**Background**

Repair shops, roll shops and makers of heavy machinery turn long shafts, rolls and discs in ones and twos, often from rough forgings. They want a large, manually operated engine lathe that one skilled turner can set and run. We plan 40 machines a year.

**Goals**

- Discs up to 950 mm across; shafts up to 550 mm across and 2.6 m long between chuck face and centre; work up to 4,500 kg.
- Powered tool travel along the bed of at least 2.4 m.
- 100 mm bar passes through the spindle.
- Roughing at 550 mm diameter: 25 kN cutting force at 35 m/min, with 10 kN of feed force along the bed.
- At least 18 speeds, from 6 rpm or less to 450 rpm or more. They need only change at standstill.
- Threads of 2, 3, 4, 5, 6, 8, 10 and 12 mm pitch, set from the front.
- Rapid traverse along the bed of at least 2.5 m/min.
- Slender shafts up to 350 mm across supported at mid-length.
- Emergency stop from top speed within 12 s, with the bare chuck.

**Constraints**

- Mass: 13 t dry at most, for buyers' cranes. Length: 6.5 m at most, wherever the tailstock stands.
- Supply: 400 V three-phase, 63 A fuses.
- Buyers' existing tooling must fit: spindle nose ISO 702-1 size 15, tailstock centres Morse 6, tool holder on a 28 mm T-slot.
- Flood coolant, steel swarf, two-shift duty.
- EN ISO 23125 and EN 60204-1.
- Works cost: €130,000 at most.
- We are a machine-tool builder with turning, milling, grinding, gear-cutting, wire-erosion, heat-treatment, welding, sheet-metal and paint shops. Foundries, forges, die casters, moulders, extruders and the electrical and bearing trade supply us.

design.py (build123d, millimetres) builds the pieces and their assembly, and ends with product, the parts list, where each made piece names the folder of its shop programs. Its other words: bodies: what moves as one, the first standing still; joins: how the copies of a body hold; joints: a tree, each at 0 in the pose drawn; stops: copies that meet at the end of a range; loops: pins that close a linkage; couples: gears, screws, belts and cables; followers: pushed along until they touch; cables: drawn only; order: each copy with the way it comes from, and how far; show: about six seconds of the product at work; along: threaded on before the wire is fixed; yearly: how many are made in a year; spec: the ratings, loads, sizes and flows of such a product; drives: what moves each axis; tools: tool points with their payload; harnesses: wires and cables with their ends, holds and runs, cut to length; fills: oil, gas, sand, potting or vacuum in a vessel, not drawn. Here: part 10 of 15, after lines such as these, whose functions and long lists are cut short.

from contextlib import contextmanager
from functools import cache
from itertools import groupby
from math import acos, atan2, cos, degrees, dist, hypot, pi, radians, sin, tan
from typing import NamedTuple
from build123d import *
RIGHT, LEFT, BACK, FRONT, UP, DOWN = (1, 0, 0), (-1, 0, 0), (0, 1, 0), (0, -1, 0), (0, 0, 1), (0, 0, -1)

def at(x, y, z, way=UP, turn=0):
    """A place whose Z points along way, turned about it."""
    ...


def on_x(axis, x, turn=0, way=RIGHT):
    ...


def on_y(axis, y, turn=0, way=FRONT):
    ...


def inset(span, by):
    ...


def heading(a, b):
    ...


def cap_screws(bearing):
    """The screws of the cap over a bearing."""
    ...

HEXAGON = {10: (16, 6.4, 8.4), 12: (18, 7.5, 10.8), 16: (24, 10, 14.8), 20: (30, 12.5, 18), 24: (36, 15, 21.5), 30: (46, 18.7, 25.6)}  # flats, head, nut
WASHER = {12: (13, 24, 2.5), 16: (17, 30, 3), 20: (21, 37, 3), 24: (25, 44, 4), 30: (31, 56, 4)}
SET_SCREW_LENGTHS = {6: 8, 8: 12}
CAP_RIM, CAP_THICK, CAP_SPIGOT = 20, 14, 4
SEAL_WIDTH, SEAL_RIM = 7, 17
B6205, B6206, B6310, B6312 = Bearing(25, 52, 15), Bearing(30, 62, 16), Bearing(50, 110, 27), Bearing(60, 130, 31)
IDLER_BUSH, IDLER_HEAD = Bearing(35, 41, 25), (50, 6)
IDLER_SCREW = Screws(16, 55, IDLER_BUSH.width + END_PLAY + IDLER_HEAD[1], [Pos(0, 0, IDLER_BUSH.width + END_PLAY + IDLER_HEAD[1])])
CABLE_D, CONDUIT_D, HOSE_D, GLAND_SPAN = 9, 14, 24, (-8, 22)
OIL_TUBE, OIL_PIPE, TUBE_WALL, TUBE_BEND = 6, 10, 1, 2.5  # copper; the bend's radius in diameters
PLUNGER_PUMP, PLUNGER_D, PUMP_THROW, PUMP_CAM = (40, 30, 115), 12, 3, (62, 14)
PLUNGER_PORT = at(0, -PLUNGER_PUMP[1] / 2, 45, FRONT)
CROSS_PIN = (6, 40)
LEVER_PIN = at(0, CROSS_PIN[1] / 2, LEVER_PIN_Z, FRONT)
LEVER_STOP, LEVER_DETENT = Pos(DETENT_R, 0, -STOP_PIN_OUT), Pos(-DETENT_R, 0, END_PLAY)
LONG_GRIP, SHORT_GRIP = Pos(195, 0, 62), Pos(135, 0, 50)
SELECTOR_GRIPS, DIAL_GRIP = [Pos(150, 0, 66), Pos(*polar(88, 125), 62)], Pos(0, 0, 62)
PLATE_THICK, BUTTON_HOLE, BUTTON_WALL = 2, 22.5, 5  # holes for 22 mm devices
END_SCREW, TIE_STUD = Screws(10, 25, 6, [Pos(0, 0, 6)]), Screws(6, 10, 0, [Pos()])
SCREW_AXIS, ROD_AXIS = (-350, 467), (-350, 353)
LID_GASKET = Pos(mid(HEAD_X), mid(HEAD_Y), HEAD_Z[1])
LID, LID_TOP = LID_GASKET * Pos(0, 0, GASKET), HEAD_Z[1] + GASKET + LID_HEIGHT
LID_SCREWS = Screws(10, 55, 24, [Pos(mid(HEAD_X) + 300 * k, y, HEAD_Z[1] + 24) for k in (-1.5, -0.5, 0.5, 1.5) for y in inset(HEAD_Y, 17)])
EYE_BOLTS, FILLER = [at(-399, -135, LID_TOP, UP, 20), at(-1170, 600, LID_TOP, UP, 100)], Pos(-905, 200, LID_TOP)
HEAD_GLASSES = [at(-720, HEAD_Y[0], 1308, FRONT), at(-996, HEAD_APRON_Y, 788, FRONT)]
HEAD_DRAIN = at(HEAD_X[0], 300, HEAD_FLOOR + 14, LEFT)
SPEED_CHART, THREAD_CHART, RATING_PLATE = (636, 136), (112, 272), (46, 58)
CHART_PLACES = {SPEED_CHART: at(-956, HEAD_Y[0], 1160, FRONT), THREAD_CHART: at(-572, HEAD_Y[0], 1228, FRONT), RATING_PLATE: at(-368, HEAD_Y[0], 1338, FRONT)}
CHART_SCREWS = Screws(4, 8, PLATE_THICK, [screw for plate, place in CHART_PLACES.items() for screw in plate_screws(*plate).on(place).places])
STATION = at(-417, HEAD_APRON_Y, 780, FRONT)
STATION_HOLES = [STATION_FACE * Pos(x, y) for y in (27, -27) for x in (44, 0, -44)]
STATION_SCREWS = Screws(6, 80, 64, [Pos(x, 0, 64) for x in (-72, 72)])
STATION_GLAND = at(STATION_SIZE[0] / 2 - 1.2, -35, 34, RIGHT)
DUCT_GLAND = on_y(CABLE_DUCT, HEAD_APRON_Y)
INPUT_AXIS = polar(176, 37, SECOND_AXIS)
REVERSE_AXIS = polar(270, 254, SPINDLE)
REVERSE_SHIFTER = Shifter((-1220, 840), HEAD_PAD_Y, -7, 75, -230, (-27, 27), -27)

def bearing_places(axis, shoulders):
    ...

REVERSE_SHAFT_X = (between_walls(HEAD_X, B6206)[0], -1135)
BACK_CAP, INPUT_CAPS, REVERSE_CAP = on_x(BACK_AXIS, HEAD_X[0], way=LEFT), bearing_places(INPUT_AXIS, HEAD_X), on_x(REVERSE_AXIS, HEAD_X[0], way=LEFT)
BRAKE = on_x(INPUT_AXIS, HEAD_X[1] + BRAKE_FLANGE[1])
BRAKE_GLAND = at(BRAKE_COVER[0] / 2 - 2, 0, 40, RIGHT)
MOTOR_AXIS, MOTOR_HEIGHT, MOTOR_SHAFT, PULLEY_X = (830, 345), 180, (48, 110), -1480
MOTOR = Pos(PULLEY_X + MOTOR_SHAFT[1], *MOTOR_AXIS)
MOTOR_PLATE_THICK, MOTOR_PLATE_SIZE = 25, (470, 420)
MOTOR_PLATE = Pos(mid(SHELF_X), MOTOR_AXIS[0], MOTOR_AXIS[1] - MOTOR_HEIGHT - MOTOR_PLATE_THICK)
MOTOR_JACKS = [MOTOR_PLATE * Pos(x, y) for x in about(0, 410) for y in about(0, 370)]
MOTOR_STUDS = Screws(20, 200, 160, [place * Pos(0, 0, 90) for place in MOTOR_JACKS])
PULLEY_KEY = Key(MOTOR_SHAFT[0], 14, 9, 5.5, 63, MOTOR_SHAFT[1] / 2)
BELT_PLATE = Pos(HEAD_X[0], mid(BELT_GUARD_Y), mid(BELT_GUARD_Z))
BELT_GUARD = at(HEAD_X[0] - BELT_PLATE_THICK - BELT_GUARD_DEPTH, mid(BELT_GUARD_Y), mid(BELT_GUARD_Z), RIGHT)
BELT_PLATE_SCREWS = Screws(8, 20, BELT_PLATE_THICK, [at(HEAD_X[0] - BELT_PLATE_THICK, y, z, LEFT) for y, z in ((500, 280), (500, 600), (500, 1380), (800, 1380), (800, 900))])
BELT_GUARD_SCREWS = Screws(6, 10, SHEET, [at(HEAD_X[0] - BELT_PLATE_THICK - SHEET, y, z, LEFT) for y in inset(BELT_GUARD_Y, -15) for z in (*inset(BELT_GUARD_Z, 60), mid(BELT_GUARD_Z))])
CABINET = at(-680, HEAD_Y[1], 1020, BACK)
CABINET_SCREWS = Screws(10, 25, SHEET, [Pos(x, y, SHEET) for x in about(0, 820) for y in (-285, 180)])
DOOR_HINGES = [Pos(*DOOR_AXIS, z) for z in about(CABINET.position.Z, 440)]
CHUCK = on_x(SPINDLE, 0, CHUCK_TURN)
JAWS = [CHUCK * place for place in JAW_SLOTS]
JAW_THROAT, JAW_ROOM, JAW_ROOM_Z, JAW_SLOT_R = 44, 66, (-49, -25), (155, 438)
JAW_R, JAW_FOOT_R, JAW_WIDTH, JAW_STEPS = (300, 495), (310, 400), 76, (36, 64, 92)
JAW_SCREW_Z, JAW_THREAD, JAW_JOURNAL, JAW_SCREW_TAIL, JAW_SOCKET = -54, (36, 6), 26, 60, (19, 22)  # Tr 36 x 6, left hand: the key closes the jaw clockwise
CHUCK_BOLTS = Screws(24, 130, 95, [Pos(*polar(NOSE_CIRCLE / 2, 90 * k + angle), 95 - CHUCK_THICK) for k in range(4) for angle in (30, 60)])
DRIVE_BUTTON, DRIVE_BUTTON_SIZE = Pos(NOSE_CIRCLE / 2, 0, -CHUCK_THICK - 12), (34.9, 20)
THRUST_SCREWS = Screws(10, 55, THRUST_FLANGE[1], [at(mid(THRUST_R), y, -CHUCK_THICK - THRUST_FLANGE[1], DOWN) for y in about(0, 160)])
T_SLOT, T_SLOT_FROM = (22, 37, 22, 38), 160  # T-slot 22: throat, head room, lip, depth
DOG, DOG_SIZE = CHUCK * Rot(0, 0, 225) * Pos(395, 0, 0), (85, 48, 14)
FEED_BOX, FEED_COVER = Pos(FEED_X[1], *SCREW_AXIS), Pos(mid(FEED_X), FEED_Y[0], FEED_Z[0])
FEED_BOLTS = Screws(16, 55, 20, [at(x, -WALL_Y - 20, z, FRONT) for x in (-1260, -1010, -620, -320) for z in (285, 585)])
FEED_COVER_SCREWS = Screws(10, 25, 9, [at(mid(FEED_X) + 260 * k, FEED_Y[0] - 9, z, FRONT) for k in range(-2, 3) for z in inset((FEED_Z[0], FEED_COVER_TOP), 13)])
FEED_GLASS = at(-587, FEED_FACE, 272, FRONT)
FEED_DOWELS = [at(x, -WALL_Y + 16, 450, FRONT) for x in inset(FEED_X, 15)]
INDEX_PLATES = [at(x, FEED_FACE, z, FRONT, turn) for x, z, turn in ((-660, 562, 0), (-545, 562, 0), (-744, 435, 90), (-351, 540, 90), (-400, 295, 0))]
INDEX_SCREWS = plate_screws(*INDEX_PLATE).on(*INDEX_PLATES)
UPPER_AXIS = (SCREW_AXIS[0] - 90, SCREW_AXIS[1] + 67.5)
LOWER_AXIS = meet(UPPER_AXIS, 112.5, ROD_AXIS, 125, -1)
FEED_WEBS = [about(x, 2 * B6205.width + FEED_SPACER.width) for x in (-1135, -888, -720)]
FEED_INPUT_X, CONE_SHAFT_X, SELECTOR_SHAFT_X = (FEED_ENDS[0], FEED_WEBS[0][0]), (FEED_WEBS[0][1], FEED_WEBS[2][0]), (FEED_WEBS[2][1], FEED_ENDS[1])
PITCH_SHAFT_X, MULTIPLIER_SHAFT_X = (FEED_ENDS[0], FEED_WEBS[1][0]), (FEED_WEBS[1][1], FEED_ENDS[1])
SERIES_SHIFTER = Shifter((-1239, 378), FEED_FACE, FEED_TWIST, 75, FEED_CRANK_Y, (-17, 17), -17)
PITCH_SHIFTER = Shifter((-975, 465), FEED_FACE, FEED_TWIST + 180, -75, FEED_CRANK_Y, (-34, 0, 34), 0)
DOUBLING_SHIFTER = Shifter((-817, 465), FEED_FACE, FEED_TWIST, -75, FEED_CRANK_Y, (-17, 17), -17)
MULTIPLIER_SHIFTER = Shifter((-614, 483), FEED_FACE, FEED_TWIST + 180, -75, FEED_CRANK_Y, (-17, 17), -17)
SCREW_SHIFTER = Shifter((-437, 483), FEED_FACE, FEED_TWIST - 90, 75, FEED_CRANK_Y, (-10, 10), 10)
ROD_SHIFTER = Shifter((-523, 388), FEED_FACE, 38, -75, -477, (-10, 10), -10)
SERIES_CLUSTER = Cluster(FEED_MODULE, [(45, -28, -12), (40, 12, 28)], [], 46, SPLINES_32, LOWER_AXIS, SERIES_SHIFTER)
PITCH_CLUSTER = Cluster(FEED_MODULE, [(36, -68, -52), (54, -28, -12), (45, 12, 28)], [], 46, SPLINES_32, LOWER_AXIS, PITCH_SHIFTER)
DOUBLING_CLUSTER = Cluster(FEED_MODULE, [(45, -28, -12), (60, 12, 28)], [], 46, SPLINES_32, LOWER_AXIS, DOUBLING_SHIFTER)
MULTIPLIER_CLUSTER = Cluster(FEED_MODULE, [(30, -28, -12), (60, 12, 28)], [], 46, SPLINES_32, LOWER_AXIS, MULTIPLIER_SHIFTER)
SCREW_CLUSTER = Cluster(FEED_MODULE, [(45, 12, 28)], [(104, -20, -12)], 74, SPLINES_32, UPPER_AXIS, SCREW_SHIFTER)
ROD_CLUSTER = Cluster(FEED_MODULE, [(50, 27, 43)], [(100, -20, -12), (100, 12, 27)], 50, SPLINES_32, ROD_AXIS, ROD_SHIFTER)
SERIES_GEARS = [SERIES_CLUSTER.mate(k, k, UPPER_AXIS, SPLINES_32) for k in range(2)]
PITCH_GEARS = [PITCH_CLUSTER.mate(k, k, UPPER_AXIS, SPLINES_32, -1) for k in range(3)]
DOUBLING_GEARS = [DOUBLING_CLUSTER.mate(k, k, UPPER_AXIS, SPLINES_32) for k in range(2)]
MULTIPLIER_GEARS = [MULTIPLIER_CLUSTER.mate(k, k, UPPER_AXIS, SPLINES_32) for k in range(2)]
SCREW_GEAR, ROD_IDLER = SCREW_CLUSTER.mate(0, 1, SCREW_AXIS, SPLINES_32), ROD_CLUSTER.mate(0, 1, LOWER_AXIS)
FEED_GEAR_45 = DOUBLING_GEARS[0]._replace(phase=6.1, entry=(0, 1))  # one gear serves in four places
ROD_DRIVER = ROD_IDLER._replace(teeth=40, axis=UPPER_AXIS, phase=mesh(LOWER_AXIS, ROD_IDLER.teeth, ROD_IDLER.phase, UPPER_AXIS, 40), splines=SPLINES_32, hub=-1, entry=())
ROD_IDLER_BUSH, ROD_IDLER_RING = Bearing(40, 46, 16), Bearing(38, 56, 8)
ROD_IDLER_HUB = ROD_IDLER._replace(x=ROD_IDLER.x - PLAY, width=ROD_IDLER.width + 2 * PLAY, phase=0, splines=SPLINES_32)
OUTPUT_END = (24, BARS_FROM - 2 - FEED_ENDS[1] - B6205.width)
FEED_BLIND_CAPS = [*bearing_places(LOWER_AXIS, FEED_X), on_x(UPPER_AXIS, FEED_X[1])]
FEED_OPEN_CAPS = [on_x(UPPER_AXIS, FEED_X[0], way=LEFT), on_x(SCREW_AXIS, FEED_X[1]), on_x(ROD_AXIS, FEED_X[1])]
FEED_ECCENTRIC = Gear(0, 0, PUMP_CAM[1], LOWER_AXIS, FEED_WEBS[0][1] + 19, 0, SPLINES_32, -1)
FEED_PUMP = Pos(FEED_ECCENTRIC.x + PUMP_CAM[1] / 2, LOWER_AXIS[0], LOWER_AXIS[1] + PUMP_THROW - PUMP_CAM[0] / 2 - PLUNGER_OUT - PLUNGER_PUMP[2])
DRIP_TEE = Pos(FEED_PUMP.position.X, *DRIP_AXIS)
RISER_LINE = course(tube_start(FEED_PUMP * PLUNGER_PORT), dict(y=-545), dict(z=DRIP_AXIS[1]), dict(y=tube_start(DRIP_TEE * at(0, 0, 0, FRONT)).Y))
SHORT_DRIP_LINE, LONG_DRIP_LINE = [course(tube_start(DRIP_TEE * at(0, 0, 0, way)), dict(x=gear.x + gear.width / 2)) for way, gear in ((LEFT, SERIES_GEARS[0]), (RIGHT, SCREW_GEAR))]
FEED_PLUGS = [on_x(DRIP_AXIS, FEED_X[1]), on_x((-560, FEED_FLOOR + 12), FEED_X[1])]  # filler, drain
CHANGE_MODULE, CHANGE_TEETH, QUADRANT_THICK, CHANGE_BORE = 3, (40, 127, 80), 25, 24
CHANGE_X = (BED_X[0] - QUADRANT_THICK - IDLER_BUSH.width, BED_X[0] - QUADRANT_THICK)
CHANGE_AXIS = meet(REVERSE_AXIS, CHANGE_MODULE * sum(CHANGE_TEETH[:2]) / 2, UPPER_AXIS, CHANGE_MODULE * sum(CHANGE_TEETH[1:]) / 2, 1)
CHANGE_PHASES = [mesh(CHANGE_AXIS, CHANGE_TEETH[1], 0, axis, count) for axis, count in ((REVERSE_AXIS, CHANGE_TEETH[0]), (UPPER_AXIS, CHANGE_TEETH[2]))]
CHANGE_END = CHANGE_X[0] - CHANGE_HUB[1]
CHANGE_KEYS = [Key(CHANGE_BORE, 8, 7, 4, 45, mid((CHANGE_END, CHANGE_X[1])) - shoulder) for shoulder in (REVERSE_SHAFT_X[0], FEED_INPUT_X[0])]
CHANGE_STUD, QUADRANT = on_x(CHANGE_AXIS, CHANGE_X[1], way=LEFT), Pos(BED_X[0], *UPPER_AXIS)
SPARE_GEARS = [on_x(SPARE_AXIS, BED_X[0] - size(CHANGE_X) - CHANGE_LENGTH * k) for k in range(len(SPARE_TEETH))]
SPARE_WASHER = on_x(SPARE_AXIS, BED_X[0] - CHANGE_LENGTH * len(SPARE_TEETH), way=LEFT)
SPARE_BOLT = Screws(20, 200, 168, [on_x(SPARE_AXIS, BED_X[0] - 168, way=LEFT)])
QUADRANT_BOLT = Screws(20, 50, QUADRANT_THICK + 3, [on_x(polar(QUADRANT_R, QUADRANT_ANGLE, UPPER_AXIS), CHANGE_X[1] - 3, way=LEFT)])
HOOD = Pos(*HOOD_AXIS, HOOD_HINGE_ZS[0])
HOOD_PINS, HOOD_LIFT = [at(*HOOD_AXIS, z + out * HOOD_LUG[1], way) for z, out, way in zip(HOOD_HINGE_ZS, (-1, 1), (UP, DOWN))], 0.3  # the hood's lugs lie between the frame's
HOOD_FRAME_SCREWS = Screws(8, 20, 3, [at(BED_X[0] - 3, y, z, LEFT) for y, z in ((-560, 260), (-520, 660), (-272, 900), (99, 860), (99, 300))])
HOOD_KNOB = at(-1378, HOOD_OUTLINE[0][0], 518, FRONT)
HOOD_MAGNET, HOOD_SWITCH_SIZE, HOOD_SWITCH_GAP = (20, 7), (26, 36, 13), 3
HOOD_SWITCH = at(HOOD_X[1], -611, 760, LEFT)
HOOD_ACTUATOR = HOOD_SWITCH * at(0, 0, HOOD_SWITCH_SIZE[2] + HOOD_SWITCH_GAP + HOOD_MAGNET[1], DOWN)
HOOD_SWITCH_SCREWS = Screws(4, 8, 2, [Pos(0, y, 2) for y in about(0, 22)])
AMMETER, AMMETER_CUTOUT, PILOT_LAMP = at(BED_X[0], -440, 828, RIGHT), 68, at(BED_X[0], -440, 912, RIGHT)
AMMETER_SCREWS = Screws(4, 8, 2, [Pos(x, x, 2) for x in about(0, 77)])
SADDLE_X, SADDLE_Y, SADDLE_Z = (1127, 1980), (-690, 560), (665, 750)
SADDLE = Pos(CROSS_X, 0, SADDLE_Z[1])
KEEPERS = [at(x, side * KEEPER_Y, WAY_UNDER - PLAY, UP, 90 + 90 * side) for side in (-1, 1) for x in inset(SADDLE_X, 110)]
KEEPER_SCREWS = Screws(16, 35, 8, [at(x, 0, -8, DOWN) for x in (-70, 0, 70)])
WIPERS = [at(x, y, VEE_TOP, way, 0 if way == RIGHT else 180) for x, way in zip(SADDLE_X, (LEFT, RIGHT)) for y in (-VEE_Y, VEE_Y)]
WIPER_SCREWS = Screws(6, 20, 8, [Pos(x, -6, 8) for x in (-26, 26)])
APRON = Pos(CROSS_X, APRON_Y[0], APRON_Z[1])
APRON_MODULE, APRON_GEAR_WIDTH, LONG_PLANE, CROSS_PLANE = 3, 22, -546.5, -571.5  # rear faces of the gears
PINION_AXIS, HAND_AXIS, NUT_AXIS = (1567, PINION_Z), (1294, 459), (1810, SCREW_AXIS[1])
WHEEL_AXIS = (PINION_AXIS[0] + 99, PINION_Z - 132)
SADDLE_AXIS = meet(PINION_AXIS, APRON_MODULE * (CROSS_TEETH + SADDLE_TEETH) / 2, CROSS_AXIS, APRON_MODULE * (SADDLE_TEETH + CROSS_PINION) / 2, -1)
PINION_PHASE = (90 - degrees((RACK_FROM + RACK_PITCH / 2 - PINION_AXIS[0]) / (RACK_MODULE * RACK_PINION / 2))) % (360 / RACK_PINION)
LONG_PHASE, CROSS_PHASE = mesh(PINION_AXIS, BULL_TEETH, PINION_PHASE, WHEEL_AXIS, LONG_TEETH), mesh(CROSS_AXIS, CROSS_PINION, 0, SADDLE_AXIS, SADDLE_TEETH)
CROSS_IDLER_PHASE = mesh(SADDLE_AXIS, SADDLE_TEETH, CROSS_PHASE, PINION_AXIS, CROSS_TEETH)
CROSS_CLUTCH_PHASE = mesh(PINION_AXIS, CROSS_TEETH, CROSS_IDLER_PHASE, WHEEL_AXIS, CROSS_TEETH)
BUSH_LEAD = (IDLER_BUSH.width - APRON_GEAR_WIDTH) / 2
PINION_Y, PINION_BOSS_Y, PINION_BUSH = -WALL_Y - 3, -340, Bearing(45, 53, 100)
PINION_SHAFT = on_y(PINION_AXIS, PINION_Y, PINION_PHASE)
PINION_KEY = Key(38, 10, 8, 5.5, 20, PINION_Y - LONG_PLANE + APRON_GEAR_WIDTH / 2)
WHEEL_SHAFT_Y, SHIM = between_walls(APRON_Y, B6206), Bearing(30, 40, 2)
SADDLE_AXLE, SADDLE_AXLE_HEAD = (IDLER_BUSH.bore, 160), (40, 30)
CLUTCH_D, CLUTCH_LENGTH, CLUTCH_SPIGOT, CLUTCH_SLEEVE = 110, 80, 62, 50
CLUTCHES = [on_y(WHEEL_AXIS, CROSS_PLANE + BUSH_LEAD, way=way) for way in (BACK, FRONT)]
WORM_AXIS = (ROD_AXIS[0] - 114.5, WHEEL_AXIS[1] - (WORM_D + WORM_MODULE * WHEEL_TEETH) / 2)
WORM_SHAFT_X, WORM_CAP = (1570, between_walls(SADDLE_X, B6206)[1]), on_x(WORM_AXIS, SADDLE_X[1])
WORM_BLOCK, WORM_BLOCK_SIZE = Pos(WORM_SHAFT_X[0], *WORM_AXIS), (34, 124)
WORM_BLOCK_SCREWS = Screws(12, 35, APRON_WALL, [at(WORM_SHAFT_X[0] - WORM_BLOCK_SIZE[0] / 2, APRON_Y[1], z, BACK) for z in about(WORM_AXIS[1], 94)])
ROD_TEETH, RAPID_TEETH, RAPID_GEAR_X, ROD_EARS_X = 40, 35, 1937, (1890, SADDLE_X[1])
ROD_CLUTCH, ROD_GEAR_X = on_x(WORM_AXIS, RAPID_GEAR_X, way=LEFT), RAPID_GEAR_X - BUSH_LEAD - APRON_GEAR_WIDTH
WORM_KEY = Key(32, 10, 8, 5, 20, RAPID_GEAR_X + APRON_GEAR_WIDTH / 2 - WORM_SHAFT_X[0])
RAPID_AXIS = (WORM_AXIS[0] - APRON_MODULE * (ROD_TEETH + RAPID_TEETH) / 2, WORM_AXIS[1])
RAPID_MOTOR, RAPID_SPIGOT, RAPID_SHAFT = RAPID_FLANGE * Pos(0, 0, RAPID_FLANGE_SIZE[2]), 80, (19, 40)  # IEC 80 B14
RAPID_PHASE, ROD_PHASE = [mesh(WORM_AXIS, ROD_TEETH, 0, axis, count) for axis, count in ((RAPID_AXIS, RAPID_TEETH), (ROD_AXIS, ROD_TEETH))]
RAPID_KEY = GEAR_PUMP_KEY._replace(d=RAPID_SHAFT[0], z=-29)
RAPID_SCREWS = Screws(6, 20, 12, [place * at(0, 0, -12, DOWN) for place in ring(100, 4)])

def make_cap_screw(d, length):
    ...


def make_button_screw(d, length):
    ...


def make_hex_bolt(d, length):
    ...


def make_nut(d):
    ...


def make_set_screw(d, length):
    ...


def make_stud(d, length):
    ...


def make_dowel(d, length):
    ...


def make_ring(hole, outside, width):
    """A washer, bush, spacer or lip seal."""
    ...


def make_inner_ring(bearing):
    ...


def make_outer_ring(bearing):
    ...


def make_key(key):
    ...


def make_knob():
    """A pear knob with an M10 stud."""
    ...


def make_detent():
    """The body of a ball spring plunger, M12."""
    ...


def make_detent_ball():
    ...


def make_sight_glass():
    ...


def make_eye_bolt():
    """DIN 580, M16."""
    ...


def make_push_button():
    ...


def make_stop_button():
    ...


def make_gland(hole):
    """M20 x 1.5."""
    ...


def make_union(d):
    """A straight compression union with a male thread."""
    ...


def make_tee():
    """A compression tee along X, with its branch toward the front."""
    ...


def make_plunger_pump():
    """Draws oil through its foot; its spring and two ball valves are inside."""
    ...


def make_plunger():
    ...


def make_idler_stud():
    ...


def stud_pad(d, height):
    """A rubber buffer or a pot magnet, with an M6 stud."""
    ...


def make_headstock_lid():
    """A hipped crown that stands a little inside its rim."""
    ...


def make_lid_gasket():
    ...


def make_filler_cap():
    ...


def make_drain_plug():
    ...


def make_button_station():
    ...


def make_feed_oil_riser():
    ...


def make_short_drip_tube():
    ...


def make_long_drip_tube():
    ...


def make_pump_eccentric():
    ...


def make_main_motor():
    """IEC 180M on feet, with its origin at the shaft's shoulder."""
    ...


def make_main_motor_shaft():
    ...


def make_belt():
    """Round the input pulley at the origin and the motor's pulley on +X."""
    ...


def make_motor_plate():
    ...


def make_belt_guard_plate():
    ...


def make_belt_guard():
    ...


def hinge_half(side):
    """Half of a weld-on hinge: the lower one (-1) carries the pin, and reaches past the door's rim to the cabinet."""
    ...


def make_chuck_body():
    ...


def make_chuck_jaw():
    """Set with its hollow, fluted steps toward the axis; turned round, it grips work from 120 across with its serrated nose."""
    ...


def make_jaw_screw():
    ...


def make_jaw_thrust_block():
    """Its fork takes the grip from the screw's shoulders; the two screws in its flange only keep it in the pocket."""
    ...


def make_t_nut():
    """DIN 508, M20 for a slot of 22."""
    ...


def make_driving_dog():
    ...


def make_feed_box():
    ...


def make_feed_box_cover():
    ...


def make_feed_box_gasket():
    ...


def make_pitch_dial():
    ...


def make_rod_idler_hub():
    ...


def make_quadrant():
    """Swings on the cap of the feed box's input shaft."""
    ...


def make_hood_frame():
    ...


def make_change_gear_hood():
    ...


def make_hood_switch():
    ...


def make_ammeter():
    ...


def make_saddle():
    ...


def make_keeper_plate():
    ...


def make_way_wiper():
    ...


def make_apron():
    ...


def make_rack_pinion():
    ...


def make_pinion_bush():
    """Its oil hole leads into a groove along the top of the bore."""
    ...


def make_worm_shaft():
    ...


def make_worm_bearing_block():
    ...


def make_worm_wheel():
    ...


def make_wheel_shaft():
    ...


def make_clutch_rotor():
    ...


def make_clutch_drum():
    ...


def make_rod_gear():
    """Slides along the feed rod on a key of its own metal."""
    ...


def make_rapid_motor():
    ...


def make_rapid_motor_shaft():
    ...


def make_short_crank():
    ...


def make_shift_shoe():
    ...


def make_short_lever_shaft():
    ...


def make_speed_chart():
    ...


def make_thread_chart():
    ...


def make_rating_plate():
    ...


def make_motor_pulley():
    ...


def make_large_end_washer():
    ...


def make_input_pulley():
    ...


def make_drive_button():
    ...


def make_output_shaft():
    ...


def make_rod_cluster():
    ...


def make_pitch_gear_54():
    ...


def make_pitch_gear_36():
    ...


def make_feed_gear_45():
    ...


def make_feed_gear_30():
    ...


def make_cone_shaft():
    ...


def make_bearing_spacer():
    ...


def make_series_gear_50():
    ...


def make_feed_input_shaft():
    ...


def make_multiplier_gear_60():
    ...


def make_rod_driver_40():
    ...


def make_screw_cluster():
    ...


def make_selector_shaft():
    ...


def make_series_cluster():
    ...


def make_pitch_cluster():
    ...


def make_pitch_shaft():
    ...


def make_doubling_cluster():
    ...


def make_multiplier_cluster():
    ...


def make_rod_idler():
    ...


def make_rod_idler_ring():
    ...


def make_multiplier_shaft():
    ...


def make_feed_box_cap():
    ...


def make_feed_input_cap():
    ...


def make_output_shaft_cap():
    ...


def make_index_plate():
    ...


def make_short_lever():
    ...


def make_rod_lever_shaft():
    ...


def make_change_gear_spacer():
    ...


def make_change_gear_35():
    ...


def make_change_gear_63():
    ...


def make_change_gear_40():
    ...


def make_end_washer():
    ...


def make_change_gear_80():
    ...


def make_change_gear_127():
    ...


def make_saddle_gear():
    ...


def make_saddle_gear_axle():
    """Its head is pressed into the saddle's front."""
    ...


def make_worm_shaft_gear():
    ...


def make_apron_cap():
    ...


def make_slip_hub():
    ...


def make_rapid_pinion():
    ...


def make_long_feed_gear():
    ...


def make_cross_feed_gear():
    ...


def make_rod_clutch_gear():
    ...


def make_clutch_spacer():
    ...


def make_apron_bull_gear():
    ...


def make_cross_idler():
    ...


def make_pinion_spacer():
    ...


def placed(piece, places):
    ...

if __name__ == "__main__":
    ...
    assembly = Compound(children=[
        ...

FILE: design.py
        REVERSE_SHIFTER.place * LEVER_DETENT * make_detent(),  # Detent
        REVERSE_SHIFTER.place * LEVER_DETENT * make_detent_ball(),  # Detent ball
        REVERSE_SHIFTER.place * LONG_GRIP * make_knob(),  # Knob
        LID_GASKET * make_lid_gasket(),  # Lid gasket
        LID * make_headstock_lid(),  # Headstock lid
        *placed(make_cap_screw(*LID_SCREWS[:2]), LID_SCREWS.places),  # Screw M10x55
        *placed(make_eye_bolt(), EYE_BOLTS),  # Eye bolt
        FILLER * make_filler_cap(),  # Filler cap
        *placed(make_sight_glass(), HEAD_GLASSES),  # Sight glass
        HEAD_DRAIN * make_drain_plug(),  # Drain plug
        CHART_PLACES[SPEED_CHART] * make_speed_chart(),  # Speed chart
        CHART_PLACES[THREAD_CHART] * make_thread_chart(),  # Thread chart
        CHART_PLACES[RATING_PLATE] * make_rating_plate(),  # Rating plate
        *placed(make_button_screw(*CHART_SCREWS[:2]), CHART_SCREWS.places),  # Plate screw
        STATION * make_button_station(),  # Button station
        *placed(make_push_button(), [STATION * hole for hole in STATION_HOLES[:-1]]),  # Push button
        *placed(make_ring(22, 30, 6), [place * Pos(0, 0, -BUTTON_WALL - 6) for place in [STATION * hole for hole in STATION_HOLES[:-1]]]),  # Button nut
        STATION * STATION_HOLES[-1] * make_stop_button(),  # Emergency stop button
        STATION * STATION_HOLES[-1] * Pos(0, 0, -BUTTON_WALL - 6) * make_ring(22, 30, 6),  # Button nut
        *placed(make_cap_screw(*STATION_SCREWS[:2]), STATION_SCREWS.on(STATION).places),  # Screw M6x80
        BRAKE * BRAKE_GLAND * make_gland(CABLE_D),  # Cable gland

        *placed(make_gland(CONDUIT_D), [STATION * STATION_GLAND, DUCT_GLAND]),  # Conduit gland
        # Main drive and cabinet
        *placed(make_stud(*MOTOR_STUDS[:2]), MOTOR_STUDS.places),  # Stud M20x200
        *placed(make_nut(20), [place * Pos(0, 0, -HEXAGON[20][2]) for place in MOTOR_JACKS]),  # Nut M20
        MOTOR_PLATE * make_motor_plate(),  # Motor plate
        *placed(make_nut(20), [place * Pos(0, 0, MOTOR_PLATE_THICK) for place in MOTOR_JACKS]),  # Nut M20
        MOTOR * make_main_motor(),  # Main motor
        on_x(MOTOR_AXIS, PULLEY_X) * make_main_motor_shaft(),  # Main motor shaft
        BELT_PLATE * make_belt_guard_plate(),  # Belt guard plate
        *placed(make_cap_screw(*BELT_PLATE_SCREWS[:2]), BELT_PLATE_SCREWS.places),  # Cap screw
        on_x(MOTOR_AXIS, PULLEY_X) * PULLEY_KEY.place * make_key(PULLEY_KEY),  # Key 14x63
        on_x(INPUT_AXIS, PULLEY_X) * PULLEY_KEY.place * make_key(PULLEY_KEY),  # Key 14x63
        on_x(MOTOR_AXIS, PULLEY_X) * make_motor_pulley(),  # Motor pulley
        on_x(MOTOR_AXIS, PULLEY_X, way=LEFT) * make_large_end_washer(),  # Large end washer
        *placed(make_cap_screw(*END_SCREW[:2]), END_SCREW.on(on_x(MOTOR_AXIS, PULLEY_X, way=LEFT)).places),  # Screw M10x25
        on_x(INPUT_AXIS, PULLEY_X) * make_input_pulley(),  # Input pulley
        on_x(INPUT_AXIS, PULLEY_X, way=LEFT) * make_large_end_washer(),  # Large end washer
        *placed(make_cap_screw(*END_SCREW[:2]), END_SCREW.on(on_x(INPUT_AXIS, PULLEY_X, way=LEFT)).places),  # Screw M10x25
        on_x(INPUT_AXIS, PULLEY_X, heading(INPUT_AXIS, MOTOR_AXIS)) * make_belt(),  # Belt
        BELT_GUARD * make_belt_guard(),  # Belt guard
        *placed(make_button_screw(*BELT_GUARD_SCREWS[:2]), BELT_GUARD_SCREWS.places),  # Cover screw
        *placed(hinge_half(-1), DOOR_HINGES),  # Hinge pin half
        *placed(make_cap_screw(*CABINET_SCREWS[:2]), CABINET_SCREWS.on(CABINET).places),  # Screw M10x25
        *placed(hinge_half(1), DOOR_HINGES),  # Hinge socket half
        # Chuck
        CHUCK * DRIVE_BUTTON * make_drive_button(),  # Drive button
        CHUCK * make_chuck_body(),  # Chuck body
        *placed(make_chuck_jaw(), [jaw * Pos(JAW_R[0], 0, 0) for jaw in JAWS]),  # Chuck jaw
        *placed(make_jaw_screw(), [jaw * at(JAW_SLOT_R[0], 0, JAW_SCREW_Z, RIGHT) for jaw in JAWS]),  # Jaw screw
        *placed(make_jaw_thrust_block(), [jaw * Pos(JAW_SLOT_R[1], 0, 0) for jaw in JAWS]),  # Jaw thrust block
        *placed(make_cap_screw(*THRUST_SCREWS[:2]), THRUST_SCREWS.on(*JAWS).places),  # Screw M10x55
        *placed(make_cap_screw(*CHUCK_BOLTS[:2]), CHUCK_BOLTS.on(CHUCK).places),  # Chuck bolt
        DOG * Pos(0, 0, -T_SLOT[2]) * make_t_nut(),  # T nut
        DOG * make_driving_dog(),  # Driving dog
        DOG * Pos(0, 0, DOG_SIZE[2]) * make_ring(*WASHER[20]),  # Washer M20
        DOG * Pos(0, 0, DOG_SIZE[2] + WASHER[20][2]) * make_hex_bolt(20, 50),  # Bolt M20x50
        # Feed box
        *placed(make_dowel(12, 40), FEED_DOWELS),  # Dowel 12x40
        FEED_BOX * make_feed_box(),  # Feed box
        *placed(make_cap_screw(*FEED_BOLTS[:2]), FEED_BOLTS.places),  # Screw M16x55
        bearing_places(SCREW_AXIS, SELECTOR_SHAFT_X)[0] * make_inner_ring(B6205),  # Bearing 6205 inner ring
        bearing_places(SCREW_AXIS, SELECTOR_SHAFT_X)[0] * make_outer_ring(B6205),  # Bearing 6205 outer ring
        on_x(SCREW_AXIS, SELECTOR_SHAFT_X[0]) * make_output_shaft(),  # Output shaft
        bearing_places(SCREW_AXIS, SELECTOR_SHAFT_X)[1] * make_inner_ring(B6205),  # Bearing 6205 inner ring
        bearing_places(SCREW_AXIS, SELECTOR_SHAFT_X)[1] * make_outer_ring(B6205),  # Bearing 6205 outer ring
        bearing_places(ROD_AXIS, SELECTOR_SHAFT_X)[0] * make_inner_ring(B6205),  # Bearing 6205 inner ring
        bearing_places(ROD_AXIS, SELECTOR_SHAFT_X)[0] * make_outer_ring(B6205),  # Bearing 6205 outer ring
        ROD_CLUSTER.place * make_rod_cluster(),  # Rod cluster
        on_x(ROD_AXIS, SELECTOR_SHAFT_X[0]) * make_output_shaft(),  # Output shaft
        bearing_places(ROD_AXIS, SELECTOR_SHAFT_X)[1] * make_inner_ring(B6205),  # Bearing 6205 inner ring
        bearing_places(ROD_AXIS, SELECTOR_SHAFT_X)[1] * make_outer_ring(B6205),  # Bearing 6205 outer ring
        *placed(make_set_screw(6, SET_SCREW_LENGTHS[6]), [gear.screw_place for gear in [SCREW_GEAR]]),  # Set screw M6
        PITCH_GEARS[0].place * make_pitch_gear_54(),  # Pitch gear 54
        PITCH_GEARS[1].place * make_pitch_gear_36(),  # Pitch gear 36
        FEED_GEAR_45.place * make_feed_gear_45(),  # Feed gear 45
        DOUBLING_GEARS[1].place * make_feed_gear_30(),  # Feed gear 30
        on_x(UPPER_AXIS, CONE_SHAFT_X[0]) * make_cone_shaft(),  # Cone shaft
        bearing_places(UPPER_AXIS, CONE_SHAFT_X)[0] * make_inner_ring(B6205),  # Bearing 6205 inner ring
        bearing_places(UPPER_AXIS, CONE_SHAFT_X)[0] * make_outer_ring(B6205),  # Bearing 6205 outer ring
        bearing_places(UPPER_AXIS, CONE_SHAFT_X)[1] * make_inner_ring(B6205),  # Bearing 6205 inner ring
        bearing_places(UPPER_AXIS, CONE_SHAFT_X)[1] * make_outer_ring(B6205),  # Bearing 6205 outer ring
        *placed(make_set_screw(6, SET_SCREW_LENGTHS[6]), [gear.screw_place for gear in PITCH_GEARS + DOUBLING_GEARS]),  # Set screw M6
        on_x(UPPER_AXIS, FEED_WEBS[0][0] + B6205.width) * make_bearing_spacer(),  # Bearing spacer
        on_x(UPPER_AXIS, FEED_WEBS[2][0] + B6205.width) * make_bearing_spacer(),  # Bearing spacer
        bearing_places(UPPER_AXIS, FEED_INPUT_X)[1] * make_inner_ring(B6205),  # Bearing 6205 inner ring
        bearing_places(UPPER_AXIS, FEED_INPUT_X)[1] * make_outer_ring(B6205),  # Bearing 6205 outer ring
        FEED_GEAR_45._replace(x=SERIES_GEARS[0].x).place * make_feed_gear_45(),  # Feed gear 45
        on_x(UPPER_AXIS, PITCH_GEARS[2].span[1]) * Rot(0, 180, 0) * Rot(0, 0, FEED_GEAR_45.phase) * make_feed_gear_45(),  # Feed gear 45
        SCREW_GEAR._replace(phase=FEED_GEAR_45.phase).place * make_feed_gear_45(),  # Feed gear 45
        SERIES_GEARS[1].place * make_series_gear_50(),  # Series gear 50
        on_x(UPPER_AXIS, FEED_INPUT_X[0]) * make_feed_input_shaft(),  # Feed input shaft
        bearing_places(UPPER_AXIS, FEED_INPUT_X)[0] * make_inner_ring(B6205),  # Bearing 6205 inner ring
        bearing_places(UPPER_AXIS, FEED_INPUT_X)[0] * make_outer_ring(B6205),  # Bearing 6205 outer ring
        *placed(make_set_screw(6, SET_SCREW_LENGTHS[6]), [gear.screw_place for gear in SERIES_GEARS]),  # Set screw M6
        bearing_places(UPPER_AXIS, SELECTOR_SHAFT_X)[0] * make_inner_ring(B6205),  # Bearing 6205 inner ring
        bearing_places(UPPER_AXIS, SELECTOR_SHAFT_X)[0] * make_outer_ring(B6205),  # Bearing 6205 outer ring
        MULTIPLIER_GEARS[0].place * make_multiplier_gear_60(),  # Multiplier gear 60
        MULTIPLIER_GEARS[1].place * make_feed_gear_30(),  # Feed gear 30
        ROD_DRIVER.place * make_rod_driver_40(),  # Rod driver 40
        SCREW_CLUSTER.place * make_screw_cluster(),  # Screw cluster
        on_x(UPPER_AXIS, SELECTOR_SHAFT_X[0]) * make_selector_shaft(),  # Selector shaft
        bearing_places(UPPER_AXIS, SELECTOR_SHAFT_X)[1] * make_inner_ring(B6205),  # Bearing 6205 inner ring
        bearing_places(UPPER_AXIS, SELECTOR_SHAFT_X)[1] * make_outer_ring(B6205),  # Bearing 6205 outer ring
        *placed(make_set_screw(6, SET_SCREW_LENGTHS[6]), [gear.screw_place for gear in [*MULTIPLIER_GEARS, ROD_DRIVER]]),  # Set screw M6
        SERIES_CLUSTER.place * make_series_cluster(),  # Series cluster
        PITCH_CLUSTER.place * make_pitch_cluster(),  # Pitch cluster
        on_x(LOWER_AXIS, PITCH_SHAFT_X[0]) * make_pitch_shaft(),  # Pitch shaft
        bearing_places(LOWER_AXIS, PITCH_SHAFT_X)[0] * make_inner_ring(B6205),  # Bearing 6205 inner ring
        bearing_places(LOWER_AXIS, PITCH_SHAFT_X)[0] * make_outer_ring(B6205),  # Bearing 6205 outer ring
        bearing_places(LOWER_AXIS, PITCH_SHAFT_X)[1] * make_inner_ring(B6205),  # Bearing 6205 inner ring
        bearing_places(LOWER_AXIS, PITCH_SHAFT_X)[1] * make_outer_ring(B6205),  # Bearing 6205 outer ring
        on_x(LOWER_AXIS, FEED_WEBS[1][0] + B6205.width) * make_bearing_spacer(),  # Bearing spacer
        bearing_places(LOWER_AXIS, MULTIPLIER_SHAFT_X)[0] * make_inner_ring(B6205),  # Bearing 6205 inner ring
        bearing_places(LOWER_AXIS, MULTIPLIER_SHAFT_X)[0] * make_outer_ring(B6205),  # Bearing 6205 outer ring
        DOUBLING_CLUSTER.place * make_doubling_cluster(),  # Doubling cluster
        MULTIPLIER_CLUSTER.place * make_multiplier_cluster(),  # Multiplier cluster
        ROD_IDLER_HUB.place * make_rod_idler_hub(),  # Rod idler hub
        ROD_IDLER.place * make_rod_idler(),  # Rod idler
        ROD_IDLER.place * make_ring(*ROD_IDLER_BUSH),  # Rod idler bush
        on_x(LOWER_AXIS, ROD_IDLER_HUB.x, way=LEFT) * make_rod_idler_ring(),  # Rod idler ring
        on_x(LOWER_AXIS, MULTIPLIER_SHAFT_X[0]) * make_multiplier_shaft(),  # Multiplier shaft
        bearing_places(LOWER_AXIS, MULTIPLIER_SHAFT_X)[1] * make_inner_ring(B6205),  # Bearing 6205 inner ring
        bearing_places(LOWER_AXIS, MULTIPLIER_SHAFT_X)[1] * make_outer_ring(B6205),  # Bearing 6205 outer ring
        *placed(make_set_screw(6, SET_SCREW_LENGTHS[6]), [gear.screw_place for gear in [ROD_IDLER_HUB]]),  # Set screw M6
        *placed(make_feed_box_cap(), FEED_BLIND_CAPS),  # Feed box cap
        *placed(make_cap_screw(*cap_screws(B6205)[:2]), cap_screws(B6205).on(*FEED_BLIND_CAPS).places),  # Cap screw
        FEED_OPEN_CAPS[0] * make_feed_input_cap(),  # Feed input cap
        *placed(make_cap_screw(*cap_screws(B6205)[:2]), cap_screws(B6205).on(FEED_OPEN_CAPS[0]).places),  # Cap screw
        *placed(make_output_shaft_cap(), FEED_OPEN_CAPS[1:]),  # Output shaft cap
        *placed(make_cap_screw(*cap_screws(B6205)[:2]), cap_screws(B6205).on(*FEED_OPEN_CAPS[1:]).places),  # Cap screw
        *placed(make_ring(OUTPUT_END[0], OUTPUT_END[0] + SEAL_RIM, SEAL_WIDTH), [cap * Pos(0, 0, CAP_THICK - SEAL_WIDTH) for cap in FEED_OPEN_CAPS[1:]]),  # Output seal
        FEED_ECCENTRIC.place * make_pump_eccentric(),  # Pump eccentric
        FEED_ECCENTRIC.screw_place * make_set_screw(6, SET_SCREW_LENGTHS[6]),  # Set screw M6
        FEED_PUMP * make_plunger_pump(),  # Plunger pump
        FEED_PUMP * Pos(0, 0, PLUNGER_PUMP[2]) * make_plunger(),  # Pump plunger
        FEED_PUMP * PLUNGER_PORT * make_union(OIL_TUBE),  # Tube union
        DRIP_TEE * make_tee(),  # Tube tee
        Pos(RISER_LINE[0]) * make_feed_oil_riser(),  # Feed oil riser
        Pos(SHORT_DRIP_LINE[0]) * make_short_drip_tube(),  # Short drip tube
        Pos(LONG_DRIP_LINE[0]) * make_long_drip_tube(),  # Long drip tube
        *placed(make_drain_plug(), FEED_PLUGS),  # Drain plug
        FEED_COVER * make_feed_box_gasket(),  # Feed box gasket
        FEED_COVER * make_feed_box_cover(),  # Feed box cover
        *placed(make_index_plate(), INDEX_PLATES),  # Index plate
        *placed(make_button_screw(*INDEX_SCREWS[:2]), INDEX_SCREWS.places),  # Plate screw
        SERIES_SHIFTER.place * make_short_lever_shaft(),  # Short lever shaft
        SERIES_SHIFTER.crank_place * make_short_crank(),  # Short crank
        SERIES_SHIFTER.shoe_place * make_shift_shoe(),  # Shift shoe
        SERIES_SHIFTER.place * make_short_lever(),  # Short lever
        SERIES_SHIFTER.place * LEVER_STOP * make_dowel(6, 16),  # Stop pin
        SERIES_SHIFTER.place * LEVER_PIN * make_dowel(*CROSS_PIN),  # Lever pin
        SERIES_SHIFTER.place * LEVER_DETENT * make_detent(),  # Detent
        SERIES_SHIFTER.place * LEVER_DETENT * make_detent_ball(),  # Detent ball
        SERIES_SHIFTER.place * SHORT_GRIP * make_knob(),  # Knob
        PITCH_SHIFTER.place * make_short_lever_shaft(),  # Short lever shaft
        PITCH_SHIFTER.crank_place * make_short_crank(),  # Short crank
        PITCH_SHIFTER.shoe_place * make_shift_shoe(),  # Shift shoe
        PITCH_SHIFTER.place * make_pitch_dial(),  # Pitch dial
        PITCH_SHIFTER.place * LEVER_STOP * make_dowel(6, 16),  # Stop pin
        PITCH_SHIFTER.place * LEVER_PIN * make_dowel(*CROSS_PIN),  # Lever pin
        PITCH_SHIFTER.place * LEVER_DETENT * make_detent(),  # Detent
        PITCH_SHIFTER.place * LEVER_DETENT * make_detent_ball(),  # Detent ball
        PITCH_SHIFTER.place * DIAL_GRIP * make_knob(),  # Knob
        DOUBLING_SHIFTER.place * make_short_lever_shaft(),  # Short lever shaft
        DOUBLING_SHIFTER.crank_place * make_short_crank(),  # Short crank
        DOUBLING_SHIFTER.shoe_place * make_shift_shoe(),  # Shift shoe
        DOUBLING_SHIFTER.place * make_short_lever(),  # Short lever
        DOUBLING_SHIFTER.place * LEVER_STOP * make_dowel(6, 16),  # Stop pin
        DOUBLING_SHIFTER.place * LEVER_PIN * make_dowel(*CROSS_PIN),  # Lever pin
        DOUBLING_SHIFTER.place * LEVER_DETENT * make_detent(),  # Detent
        DOUBLING_SHIFTER.place * LEVER_DETENT * make_detent_ball(),  # Detent ball
        DOUBLING_SHIFTER.place * SHORT_GRIP * make_knob(),  # Knob
        MULTIPLIER_SHIFTER.place * make_short_lever_shaft(),  # Short lever shaft
        MULTIPLIER_SHIFTER.crank_place * make_short_crank(),  # Short crank
        MULTIPLIER_SHIFTER.shoe_place * make_shift_shoe(),  # Shift shoe
        MULTIPLIER_SHIFTER.place * make_short_lever(),  # Short lever
        MULTIPLIER_SHIFTER.place * LEVER_STOP * make_dowel(6, 16),  # Stop pin
        MULTIPLIER_SHIFTER.place * LEVER_PIN * make_dowel(*CROSS_PIN),  # Lever pin
        MULTIPLIER_SHIFTER.place * LEVER_DETENT * make_detent(),  # Detent
        MULTIPLIER_SHIFTER.place * LEVER_DETENT * make_detent_ball(),  # Detent ball
        MULTIPLIER_SHIFTER.place * SHORT_GRIP * make_knob(),  # Knob
        SCREW_SHIFTER.place * make_short_lever_shaft(),  # Short lever shaft
        SCREW_SHIFTER.crank_place * make_short_crank(),  # Short crank
        SCREW_SHIFTER.shoe_place * make_shift_shoe(),  # Shift shoe
        SCREW_SHIFTER.place * make_short_lever(),  # Short lever
        SCREW_SHIFTER.place * LEVER_STOP * make_dowel(6, 16),  # Stop pin
        SCREW_SHIFTER.place * LEVER_PIN * make_dowel(*CROSS_PIN),  # Lever pin
        SCREW_SHIFTER.place * LEVER_DETENT * make_detent(),  # Detent
        SCREW_SHIFTER.place * LEVER_DETENT * make_detent_ball(),  # Detent ball
        SCREW_SHIFTER.place * SHORT_GRIP * make_knob(),  # Knob
        ROD_SHIFTER.place * make_rod_lever_shaft(),  # Rod lever shaft
        ROD_SHIFTER.crank_place * make_short_crank(),  # Short crank
        ROD_SHIFTER.shoe_place * make_shift_shoe(),  # Shift shoe
        ROD_SHIFTER.place * make_short_lever(),  # Short lever
        ROD_SHIFTER.place * LEVER_STOP * make_dowel(6, 16),  # Stop pin
        ROD_SHIFTER.place * LEVER_PIN * make_dowel(*CROSS_PIN),  # Lever pin
        ROD_SHIFTER.place * LEVER_DETENT * make_detent(),  # Detent
        ROD_SHIFTER.place * LEVER_DETENT * make_detent_ball(),  # Detent ball
        ROD_SHIFTER.place * SHORT_GRIP * make_knob(),  # Knob
        *placed(make_cap_screw(*FEED_COVER_SCREWS[:2]), FEED_COVER_SCREWS.places),  # Screw M10x25
        FEED_GLASS * make_sight_glass(),  # Sight glass
        # Change gears
        *placed(make_change_gear_spacer(), [on_x(axis, CHANGE_X[1]) for axis in (REVERSE_AXIS, UPPER_AXIS)]),  # Change gear spacer
        *placed(make_ring(CHANGE_BORE + 8, CHANGE_BORE + 8 + SEAL_RIM, SEAL_WIDTH), [cap * Pos(0, 0, CAP_THICK - SEAL_WIDTH) for cap in (REVERSE_CAP, FEED_OPEN_CAPS[0])]),  # Change gear seal
        HOOD * make_hood_frame(),  # Hood frame
        *placed(make_dowel(8, 50), HOOD_PINS),  # Pin 8x50
        AMMETER * make_ammeter(),  # Ammeter
        *placed(make_button_screw(*AMMETER_SCREWS[:2]), AMMETER_SCREWS.on(AMMETER).places),  # Plate screw
        PILOT_LAMP * make_push_button(),  # Pilot lamp
        PILOT_LAMP * Pos(0, 0, -BUTTON_WALL - 6) * make_ring(22, 30, 6),  # Button nut
        *placed(make_cap_screw(*HOOD_FRAME_SCREWS[:2]), HOOD_FRAME_SCREWS.places),  # Cap screw
        QUADRANT * make_quadrant(),  # Quadrant
        QUADRANT_BOLT.places[0] * Pos(0, 0, -WASHER[20][2]) * make_ring(*WASHER[20]),  # Washer M20
        *placed(make_hex_bolt(*QUADRANT_BOLT[:2]), QUADRANT_BOLT.places),  # Bolt M20x50
        on_x(REVERSE_AXIS, REVERSE_SHAFT_X[0]) * CHANGE_KEYS[0].place * make_key(CHANGE_KEYS[0]),  # Key 8x45
        on_x(REVERSE_AXIS, CHANGE_X[0], CHANGE_PHASES[0]) * make_change_gear_40(),  # Change gear 40
        on_x(REVERSE_AXIS, CHANGE_END, way=LEFT) * make_end_washer(),  # End washer
        *placed(make_cap_screw(*END_SCREW[:2]), END_SCREW.on(on_x(REVERSE_AXIS, CHANGE_END, way=LEFT)).places),  # Screw M10x25
        on_x(UPPER_AXIS, FEED_INPUT_X[0]) * CHANGE_KEYS[1].place * make_key(CHANGE_KEYS[1]),  # Key 8x45
        on_x(UPPER_AXIS, CHANGE_X[0], CHANGE_PHASES[1]) * make_change_gear_80(),  # Change gear 80
        on_x(UPPER_AXIS, CHANGE_END, way=LEFT) * make_end_washer(),  # End washer
        *placed(make_cap_screw(*END_SCREW[:2]), END_SCREW.on(on_x(UPPER_AXIS, CHANGE_END, way=LEFT)).places),  # Screw M10x25
        on_x(CHANGE_AXIS, CHANGE_X[0]) * make_change_gear_127(),  # Change gear 127
        CHANGE_STUD * make_ring(*IDLER_BUSH),  # Idler bush
        CHANGE_STUD * make_idler_stud(),  # Idler stud
        *placed(make_cap_screw(*IDLER_SCREW[:2]), IDLER_SCREW.on(CHANGE_STUD).places),  # Screw M16x55
        SPARE_GEARS[0] * make_change_gear_35(),  # Change gear 35
        SPARE_GEARS[1] * make_change_gear_63(),  # Change gear 63
        SPARE_WASHER * make_ring(*WASHER[20]),  # Washer M20
        SPARE_BOLT.places[0] * make_stud(*SPARE_BOLT[:2]),  # Stud M20x200
        HOOD * make_change_gear_hood(),  # Change gear hood
        HOOD_ACTUATOR * stud_pad(*HOOD_MAGNET),  # Hood magnet
        HOOD_SWITCH * make_hood_switch(),  # Hood switch
        *placed(make_button_screw(*HOOD_SWITCH_SCREWS[:2]), HOOD_SWITCH_SCREWS.on(HOOD_SWITCH).places),  # Plate screw
        HOOD_KNOB * make_knob(),  # Knob
        # Saddle
        SADDLE * make_saddle(),  # Saddle
        *placed(make_keeper_plate(), KEEPERS),  # Keeper plate
        *placed(make_cap_screw(*KEEPER_SCREWS[:2]), KEEPER_SCREWS.on(*KEEPERS).places),  # Screw M16x35
        *placed(make_way_wiper(), WIPERS),  # Way wiper
        *placed(make_cap_screw(*WIPER_SCREWS[:2]), WIPER_SCREWS.on(*WIPERS).places),  # Screw M6x20
        on_y(SADDLE_AXIS, CROSS_PLANE, CROSS_PHASE) * make_saddle_gear(),  # Saddle gear

        on_y(SADDLE_AXIS, SADDLE_Y[0] + SADDLE_AXLE[1]) * make_saddle_gear_axle(),  # Saddle gear axle
        # Apron
        APRON * make_apron(),  # Apron
        on_x(WORM_AXIS, RAPID_GEAR_X) * make_worm_shaft_gear(),  # Worm shaft gear
        on_x(WORM_AXIS, WORM_SHAFT_X[0]) * make_worm_shaft(),  # Worm shaft
        on_x(WORM_AXIS, WORM_SHAFT_X[0]) * WORM_KEY.place * make_key(WORM_KEY),  # Key 10x20
        bearing_places(WORM_AXIS, WORM_SHAFT_X)[0] * make_inner_ring(B6206),  # Bearing 6206 inner ring
        bearing_places(WORM_AXIS, WORM_SHAFT_X)[0] * make_outer_ring(B6206),  # Bearing 6206 outer ring
        WORM_BLOCK * make_worm_bearing_block(),  # Worm bearing block
        *placed(make_cap_screw(*WORM_BLOCK_SCREWS[:2]), WORM_BLOCK_SCREWS.places),  # Screw M12x35
        bearing_places(WORM_AXIS, WORM_SHAFT_X)[1] * make_inner_ring(B6206),  # Bearing 6206 inner ring
        bearing_places(WORM_AXIS, WORM_SHAFT_X)[1] * make_outer_ring(B6206),  # Bearing 6206 outer ring
        WORM_CAP * make_apron_cap(),  # Apron cap
        *placed(make_cap_screw(*cap_screws(B6206)[:2]), cap_screws(B6206).on(WORM_CAP).places),  # Cap screw
        RAPID_MOTOR * make_rapid_motor(),  # Rapid motor
        RAPID_MOTOR * Rot(0, 0, RAPID_PHASE) * make_rapid_motor_shaft(),  # Rapid motor shaft
        RAPID_MOTOR * Rot(0, 0, RAPID_PHASE) * RAPID_KEY.place * make_key(RAPID_KEY),  # Key 6x18
        *placed(make_cap_screw(*RAPID_SCREWS[:2]), RAPID_SCREWS.on(RAPID_MOTOR).places),  # Screw M6x20
        on_x(RAPID_AXIS, RAPID_GEAR_X, RAPID_PHASE) * make_slip_hub(),  # Slip hub
        on_x(RAPID_AXIS, RAPID_GEAR_X, RAPID_PHASE) * make_rapid_pinion(),  # Rapid pinion
        on_x(ROD_AXIS, ROD_GEAR_X, ROD_PHASE) * make_rod_gear(),  # Rod gear
        on_y(WHEEL_AXIS, WORM_AXIS[0]) * make_worm_wheel(),  # Worm wheel
        CLUTCHES[0] * make_clutch_rotor(),  # Clutch rotor
        CLUTCHES[0] * make_clutch_drum(),  # Clutch drum
        on_y(WHEEL_AXIS, LONG_PLANE, LONG_PHASE) * make_long_feed_gear(),  # Long feed gear
        CLUTCHES[1] * make_clutch_rotor(),  # Clutch rotor
        CLUTCHES[1] * make_clutch_drum(),  # Clutch drum
        on_y(WHEEL_AXIS, CROSS_PLANE, CROSS_CLUTCH_PHASE) * make_cross_feed_gear(),  # Cross feed gear
        CLUTCHES[1] * Pos(0, 0, CLUTCH_LENGTH) * make_clutch_spacer(),  # Clutch spacer
        ROD_CLUTCH * make_clutch_rotor(),  # Clutch rotor
        ROD_CLUTCH * make_clutch_drum(),  # Clutch drum
        on_x(WORM_AXIS, ROD_GEAR_X) * make_rod_clutch_gear(),  # Rod clutch gear
        on_y(WHEEL_AXIS, WHEEL_SHAFT_Y[1] - SHIM.width) * make_wheel_shaft(),  # Wheel shaft
        *placed(make_ring(*SHIM), [on_y(WHEEL_AXIS, y, way=way) for y, way in zip(inset(WHEEL_SHAFT_Y, SHIM.width), (FRONT, BACK))]),  # Shim ring
        on_y(WHEEL_AXIS, WHEEL_SHAFT_Y[0]) * make_inner_ring(B6206),  # Bearing 6206 inner ring
        on_y(WHEEL_AXIS, WHEEL_SHAFT_Y[0]) * make_outer_ring(B6206),  # Bearing 6206 outer ring
        on_y(WHEEL_AXIS, WHEEL_SHAFT_Y[1], way=BACK) * make_inner_ring(B6206),  # Bearing 6206 inner ring
        on_y(WHEEL_AXIS, WHEEL_SHAFT_Y[1], way=BACK) * make_outer_ring(B6206),  # Bearing 6206 outer ring
        on_y(PINION_AXIS, PINION_BOSS_Y) * make_pinion_bush(),  # Pinion bush
        on_y(PINION_AXIS, LONG_PLANE, PINION_PHASE) * make_apron_bull_gear(),  # Apron bull gear
        on_y(PINION_AXIS, CROSS_PLANE, CROSS_IDLER_PHASE) * make_cross_idler(),  # Cross idler
        on_y(PINION_AXIS, CROSS_PLANE + BUSH_LEAD) * make_ring(*IDLER_BUSH),  # Idler bush
        PINION_SHAFT * make_rack_pinion(),  # Rack pinion
        PINION_SHAFT * PINION_KEY.place * make_key(PINION_KEY),  # Key 10x20
        on_y(PINION_AXIS, WHEEL_SHAFT_Y[0], way=BACK) * make_pinion_spacer(),  # Pinion spacer
